We supply consumables to laboratories that run gas and liquid chromatographs. We want our own single-use crimp-neck sample vial for their autosamplers, sold empty; caps and septa are sold separately.

1. Volume is 20 million a year. The price aim is 0.07 euro each, ex works.
2. The body must follow the 12x32 vial standard: 11.6 ± 0.2 mm across and 32 ± 0.5 mm high. It must drop freely into tray holes of 12.0 to 12.5 mm.
3. The mouth must follow the 11 mm crimp standard: flange 10.8 ± 0.2 mm across and 3.6 ± 0.2 mm high, with a neck of at most 8.6 mm for at least 3 mm below it. The cap is 5.8 mm deep and carries an 11 x 1 mm septum, which needs a smooth sealing ring at least 1 mm wide.
4. It must hold 1.5 mL of sample with at least 0.3 mL of air space. Users must see the level and judge 0.5, 1.0 and 1.5 mL to within 10%.
5. It must take the common 6 x 31 mm insert, which must not stand above the rim.
6. Many samples are light-sensitive and must be shielded from ultraviolet and blue light.
7. It will hold water, ethanol, methanol, acetonitrile and hexane, and must add nothing that shows in trace analysis. Some users steam it open at 121 °C. It sees no internal pressure.
8. The crimper presses on the rim with up to 100 N. Assume that all of it may reach the bench.
9. Empty, it must stand on a 10 degree slope.
10. Users write a sample number on it by pen. Any printed marks must survive the solvents above.
11. The maker is a laboratory-container works with glass and plastics lines. It does no grinding or hand finishing, and any first heat treatment must be done on unmarked ware.

## Design

**What the standards leave open**

The tray fixes the outside of the body and the cap fixes the flange. I can choose the material, the wall, the floor, the shoulder, the bore and the marks. Three needs compete for the 32 mm of height: 1.5 mL below the shoulder, a neck long enough for the crimper's jaws, and 31 mm of clear depth for the insert. The load case is 100 N down on the rim, carried to the bench.

**Decisions**

1. **Amber glass.** Polypropylene is cheap, but hexane swells it and its additives can reach the sample. The inside is also much wider than the mouth, so a plain moulding core could not be withdrawn. Clear glass with a dark coat needs another operation, and an opaque coat hides the level. Amber glass shields through its whole wall and still shows the liquid. I order it as borosilicate, which gives up little alkali and bears steam at 121 °C.

2. **Formed from drawn tube.** The alternative is glass blown in a mould. I would allow it a 1.2 mm wall and floor, because its thickness is less even. The bore is then 9.2 mm and its section 66.5 mm². 1.5 mL then needs 22.6 mm of straight bore, up to 23.8 mm above the bench, which is inside the shoulder. Tube of 11.6 x 0.8 mm comes with the barrel's diameter and wall already made, which also serves the price.

3. **A 0.8 mm wall.** The bore is 10.0 mm, with a section of 78.5 mm², so 0.5 mL takes 6.37 mm of height. The 1.5 mL line is centred 19.9 mm up and its top edge is at 20.2 mm. The barrel is straight to 21.2 mm, so the line prints on a true cylinder. With a 1.0 mm wall the same line would end near 21.8 mm, on the curve.

4. **A flat floor, not an inner cone.** A cone would let the needle reach the last of a small sample. But a cone 10 mm high in this bore takes 2/3 x 78.5 x 10 = 524 µL, which leaves under 1.5 mL to the brim. A 6 mm insert would also stop 6 mm up the cone and stand far out of the mouth. The flat floor keeps the volume, and the insert serves small samples.

5. **A short shoulder.** It rises at 40 degrees from the horizontal, with rounded ends. Started at the same height, a 60 degree shoulder would climb about 1.5 mm more and leave the jaws less than 3 mm of neck on the shortest vials. As drawn, the neck stays within 8.6 mm for 4.3 mm. The glass is about 0.74 mm thick on the slope.

**Sealing on a rim that is never ground**

6. **Neck and bore.** The neck is 8.3 mm across, 0.3 mm under the limit, to leave room for forming variation. The bore is 6.2 mm, which gives the insert 0.2 mm of play and leaves a neck wall of 1.05 mm. A 0.5 mm radius at the mouth leads in the insert and the pipette tip.

7. **A crowned rim.** The rim falls outward at 6 degrees, so the septum closes first next to the bore. Between its rounded edges the sealing face is 1.3 mm wide and drops 0.14 mm. If the septum is squeezed 0.25 mm at the inner edge, it is still squeezed 0.11 mm at the outer one.

8. **A sloped underside.** The flange overhangs the neck by 1.25 mm, and its underside slopes at 15 degrees. The cap's skirt folds against this slope. With the septum on the rim, the skirt reaches 5.8 - 1 = 4.8 mm down, or 1.2 mm past the flange's lower edge. It ends more than 2.5 mm above the shoulder, so the cap cannot bottom there before it seals.

**Thirty-one millimetres of insert in a 32 mm vial**

9. **The floor.** It is 0.8 mm thick at the standing ring. Melting the tube shut leaves a low swelling in the middle, and I allow it 0.05 mm. In a vial made to the nominal 32 mm the insert would end only 0.15 mm below the rim. One 0.5 mm short would leave it 0.35 mm proud, or 0.45 mm with a floor 0.1 mm heavy, and the soft septum would have to take that up. More depth needs a thinner floor or a vial over the nominal height. I choose the height: the vial is made to 32.2 mm. That leaves 32.2 - 0.85 = 31.35 mm of depth, so the insert ends 0.35 mm below the rim. The length gauge rejects any vial under 31.95 mm, since 31.95 - 0.95 = 31.0 mm just hides an insert of exactly 31 mm above a heavy floor. It also rejects any over 32.5 mm, the standard's upper limit, which is only 0.3 mm above the height I aim at.

10. **The foot.** The base is dished by 0.1 mm so that the vial stands on a ring and does not rock on its middle. The dish thins the floor to 0.7 mm at its thinnest. The heel radius of 1.4 mm puts the outer edge of the ring at 8.8 mm diameter. The empty vial's centre of mass is about 17 mm up, so it tips at atan(4.4/17), about 14.5 degrees. A 2.8 mm heel would bring that down to 10 degrees. Inside, a 0.8 mm corner radius keeps the glass about 0.9 mm thick round the heel.

**Marks that solvent cannot wash off**

11. **Fired enamel.** Organic ink is at risk from the solvents, and an engraved line starts cracks in a thin wall. Three enamel lines, 0.6 mm high and 2.0 mm long, stand 0.02 mm proud of an unbroken barrel. The lowest is centred 7.2 mm up. A writing patch of the same enamel is printed beside them in the same pass. Only the lines are given a thickness in the geometry; the patch outline belongs to the print artwork.

**Making it**

- Stock: amber tube. One vial holds about 1,030 mm³ of glass, and 1,030 / 27.1 mm² = 38 mm of tube. At 2.4 mg/mm³ it weighs about 2.5 g.
- Mouth: burners soften the tube end on a carousel of glass lathes, and rollers form shoulder, neck and flange round a plug. This asks for a round shape, a straight bore and radii on the corners.
- Floor: a flame parts the tube and melts it shut, then the base is flattened and dished. This asks for a floor about as thick as the wall.
- Annealing: a belt oven relieves the bare glass.
- Marks: lines and patch are screen-printed together, with the base as datum. A second oven pass fuses them, because the first must run on unmarked ware.
- Bought parts: none in the product. Cap, septum and insert are the user's.

**Order of work**

1. Form the mouth.
2. Part off and close the floor.
3. Anneal, print and fire.
4. Gauge length, flange and bore by camera, reject any vial under 31.95 mm or over 32.5 mm high, then pack.
5. The user adds any insert, fills the vial, places the cap and crimps it.

**Check against the brief**

1. Volume and price: not costed. Drawn tube, a single piece, one print pass and no grinding serve the aim. Whether they reach 0.07 euro must be settled by the maker's quote for 20 million a year.
2. Body: met at nominal size, 11.6 x 32.2 mm. The enamel adds 0.02 mm on one side, which leaves 0.38 mm of play in a 12.0 mm hole. A barrel at the upper limit still drops in, with 12.0 - 11.8 - 0.02 = 0.18 mm.
3. Mouth: met at nominal size. Flange 10.8 x 3.6 mm, neck 8.3 mm, sealing face 1.3 mm wide.
4. Volume: met at nominal size. The brim holds about 2.0 mL, which leaves 0.5 mL of air. The lines are centred at 0.498, 0.998 and 1.498 mL. Reading the edge of the lowest line instead of its middle costs about 5%, and a floor 0.1 mm heavy brings that to about 7%. The tolerances of bore and print height must be set to fit in the rest of the 10%.
5. Insert: met at nominal size, 0.35 mm below the rim. Not shown at the gauge's lower limit, where a floor 0.1 mm heavy leaves 31.95 - 0.95 = 31.0 mm, with nothing over for the insert's own length tolerance; this limit may cost some rejects. The 0.1 mm is a guess, so the floor and its swelling must be measured on trial vials, the common inserts measured too, and the gauge's limit raised if the floors run thicker or the inserts longer. Release waits for that measurement and for a sealing test with the insert in place.
6. Light: to be tested on the chosen tube.
7. Solvents, trace purity and steam: to be tested. The vial must be steamed open, never capped.
8. Crimp load: to be tested. Direct compression in the wall is highest on the shoulder slope: 100 / sin 40° = 156 N over 19.8 mm², about 8 MPa. Bending matters more. The barrel carries 100 / (π x 10.8) = 2.95 N per mm round its mid-line, which lies about 1.8 mm outside the neck's. A strip of wall that took this moment alone would see 6 x 2.95 x 1.8 / 0.8² = 50 MPa at the top of the barrel. At the heel, where the load steps back in by about 1 mm, it would see 28 MPa. The closed round shape relieves both, but I have not worked out by how much, and 50 MPa is more than handled annealed glass can be relied on to bear. A shell calculation must come before the test, and the shoulder or the heel must be made thicker wherever the stress stays too high. In a proper crimp the jaws take the load back under the flange and spare the barrel.
9. Slope: met, about 14.5 degrees.
10. Writing and print: to be tested, once the patch artwork is set.
11. Maker's limits: met. Nothing is ground, and annealing comes before printing.

design.py (build123d, millimetres) builds the pieces and their assembly, and ends with product, the parts list, where each made piece names the folder of its shop programs. Its other words: bodies: what moves as one, the first standing still; order: each copy with the way it comes from, and how far; yearly: how many are made in a year; spec: the ratings, loads, sizes and flows of such a product.

FILE: design.py
"""Amber crimp neck autosampler vial, ND11, 1.5 mL. It is sold empty, without cap and septum."""
from math import pi, radians, tan

from build123d import *


# Barrel: vial 12x32, for tray holes of 12.0 to 12.5
BARREL_D = 11.6
HEIGHT = 32.2  # 0.2 over the nominal 32, so that a short vial still hides a 31 mm insert
WALL = 0.8

# Floor
HEEL_R = 1.4
FLOOR_Z = 0.8  # the floor is flat inside
FOOT_D = 8  # inner edge of the standing ring
DISH = 0.1  # rise of the base inside that ring
PIP_D = 3.4  # low swelling where the tube melts shut
PIP_TOP_D = 1.6
PIP_H = 0.05  # a 6 x 31 insert stands on it and ends 0.35 under the rim
FLOOR_R = 4

# Shoulder
SHOULDER_Z = 22.5
SHOULDER_ANGLE = 40
SHOULDER_R = 2.8
NECK_ROOT_R = 1

# Mouth: crimp 11 neck (ND11)
NECK_D = 8.3
FLANGE_D = 10.8
FLANGE_H = 3.6
FLANGE_R = 0.5
CROWN_ANGLE = 6  # the rim falls outward, so the septum seals next to the bore first
UNDER_ANGLE = 15  # slope that the cap's skirt is folded against
UNDER_R = 0.8
BORE_D = 6.2  # takes a 6 mm insert
LEAD_IN_R = 0.5

# Fill lines at 0.5, 1.0 and 1.5 mL: fired enamel, since a cut would start cracks in the thin wall
MARKS = 3
MARK_VOLUME = 500  # microlitres from line to line
MARK_Z = 7.2
MARK_W = 0.6
MARK_START = -3  # degrees to the right of the front, at the edge of the writing patch
MARK_ARC = 20
ENAMEL = 0.02  # thickness as fired


def rise(d_from, d_to, angle):
    """Height of a cone between two diameters."""
    return abs(d_to - d_from) / 2 * tan(radians(angle))


ROOM_D = BARREL_D - 2 * WALL
ROOM_Z = SHOULDER_Z - WALL * tan(radians(SHOULDER_ANGLE / 2))
PIP_Z = FLOOR_Z + PIP_H
FLANGE_Z = HEIGHT - FLANGE_H
LIP_Z = HEIGHT + LEAD_IN_R * (tan(radians(45 + CROWN_ANGLE / 2)) - 1)  # rounds off to HEIGHT
MARK_PITCH = MARK_VOLUME / (pi * ROOM_D**2 / 4)
MARK_LEVELS = [MARK_Z + i * MARK_PITCH for i in range(MARKS)]

# Corners of the half section, from the floor to the rim: (radius, height, rounding)
OUTER = [
    (PIP_D / 2, DISH, FLOOR_R),
    (FOOT_D / 2, 0, FLOOR_R),
    (BARREL_D / 2, 0, HEEL_R),
    (BARREL_D / 2, SHOULDER_Z, SHOULDER_R),
    (NECK_D / 2, SHOULDER_Z + rise(BARREL_D, NECK_D, SHOULDER_ANGLE), NECK_ROOT_R),
    (NECK_D / 2, FLANGE_Z - rise(NECK_D, FLANGE_D, UNDER_ANGLE), UNDER_R),
    (FLANGE_D / 2, FLANGE_Z, FLANGE_R),
    (FLANGE_D / 2, LIP_Z - rise(BORE_D, FLANGE_D, CROWN_ANGLE), FLANGE_R),
]
INNER = [
    (PIP_TOP_D / 2, PIP_Z, FLOOR_R),
    (PIP_D / 2, FLOOR_Z, FLOOR_R),
    (ROOM_D / 2, FLOOR_Z, WALL),
    (ROOM_D / 2, ROOM_Z, SHOULDER_R - WALL),
    (BORE_D / 2, ROOM_Z + rise(ROOM_D, BORE_D, SHOULDER_ANGLE), NECK_ROOT_R + WALL),
    (BORE_D / 2, LIP_Z, LEAD_IN_R),
]


def make_vial():
    corners = OUTER + INNER[::-1]
    with BuildPart() as vial:
        # Body
        with BuildSketch(Plane.XZ) as half_section:
            with BuildLine():
                Polyline((0, DISH), *[(r, z) for r, z, _ in corners], (0, PIP_Z), close=True)
            make_face()
            for r, z, rounding in corners:
                fillet(half_section.vertices().sort_by_distance((r, z, 0))[0], rounding)
        revolve(axis=Axis.Z)

        # Fill lines, standing on the barrel by the enamel's thickness
        with BuildSketch(Plane.YZ.rotated((0, 0, MARK_START))):
            with Locations([(-BARREL_D / 2, z) for z in MARK_LEVELS]):
                Rectangle(2 * ENAMEL, MARK_W)
        revolve(axis=Axis.Z, revolution_arc=MARK_ARC)
    return vial.part


if __name__ == "__main__":
    vial = make_vial()
    assembly = Compound(children=[
        Location((0, 0, 0)) * vial,  # Vial-1
    ])

# Handling, in mm and N
GRAMS = 2.5
EMPTY_N = 0.025
FILLED_N = 0.04
CAP_N = 0.005
CRIMP_N = 100  # the crimper's plunger on the rim, not the hand on its handles; estimated
POCKET_DEPTH = 15
CAP_TRAVEL = 4.8  # a crimp 11 cap is 5.8 deep, with a septum of 1
ON_BARREL = [BARREL_D / 2, 0, MARK_LEVELS[-1]]
ON_FLANGE = [FLANGE_D / 2, 0, HEIGHT - FLANGE_H / 2]
AT_MOUTH = [0, 0, HEIGHT]


def act(name, at, by, curve, source="worked", mate=None):
    """One step of routine work: the vial is moved, or held while a mate is brought to it."""
    # With a tip, cap, tool or needle, that mate is what is gripped and the vial is only held
    return {"act": name, "grip": "Vial-1", "at": at, "from": curve[0][0], "to": curve[-1][0],
            "by": by, "curve": curve, "source": source} | ({"mate": mate} if mate else {})


product = {
    "name": "Crimp neck autosampler vial",
    "yearly": 20_000_000,
    "pieces": {"Vial": {"folder": "vial", "material": "amber glass", "finish": "amber glass"}},
    "bodies": {"vial": ["Vial-1"]},
    "order": [{"put": ["Vial-1"]}],
    "spec": {
        "size": [BARREL_D, BARREL_D, HEIGHT],
        "grams": GRAMS,
        "mates": [["Vial-1", "vial 12x32"], ["Vial-1", "crimp 11 neck"]],
        "wetted": ["Vial-1"],
        "meets": ["water", "ethanol", "methanol", "acetonitrile", "hexane", "autoclave"],
        "range_c": [-40, 121],  # the open vial; it is not autoclaved capped
        # The crimper's jaws take this load back under the flange; here it runs to the bench
        "loads": [{"on": "Vial-1", "newtons": CRIMP_N, "way": [0, 0, -1], "at": AT_MOUTH}],
        "acts": [
            act("lift", ON_BARREL, ["weight"], [[0, EMPTY_N], [35, EMPTY_N]]),
            act("insert pipette tip to fill", AT_MOUTH, ["liquid on the tip"],
                [[0, 0], [20, 0.01]], "estimated", mate="pipette tip 1000"),
            act("place crimp cap", ON_FLANGE, ["weight of the cap"],
                [[0, -CAP_N], [CAP_TRAVEL, -CAP_N]], mate="crimp 11 cap"),
            act("crimp with capping tool", ON_FLANGE, ["squeeze of the septum", "folding of the skirt"],
                [[0, 0], [0.2, 40], [1.2, 70], [1.5, CRIMP_N]], "estimated", mate="crimp 11 cap"),
            act("tube into hole", ON_BARREL, ["weight"],
                [[0, -FILLED_N], [POCKET_DEPTH, -FILLED_N]], mate="vial 12x32 hole"),
            # The sampler does this, through the septum of the separate cap
            act("pierce septum", AT_MOUTH, ["cutting and rubbing in the septum"],
                [[0, 0], [1.5, 3], [2.5, 1], [28, 1]], "estimated", mate="needle 22 gauge"),
            act("tube from hole", ON_BARREL, ["weight"],
                [[0, FILLED_N], [POCKET_DEPTH, FILLED_N]], mate="vial 12x32 hole"),
            act("decap with decapping tool", ON_FLANGE, ["unfolding of the skirt"],
                [[0, 0], [1, 30], [2, 5], [CAP_TRAVEL, 0]], "estimated", mate="crimp 11 cap"),
            act("pour", ON_BARREL, ["weight"], [[0, 0], [65, 0.2], [90, 0.15], [130, 0.06]]),  # degrees, N mm
        ],
    },
}
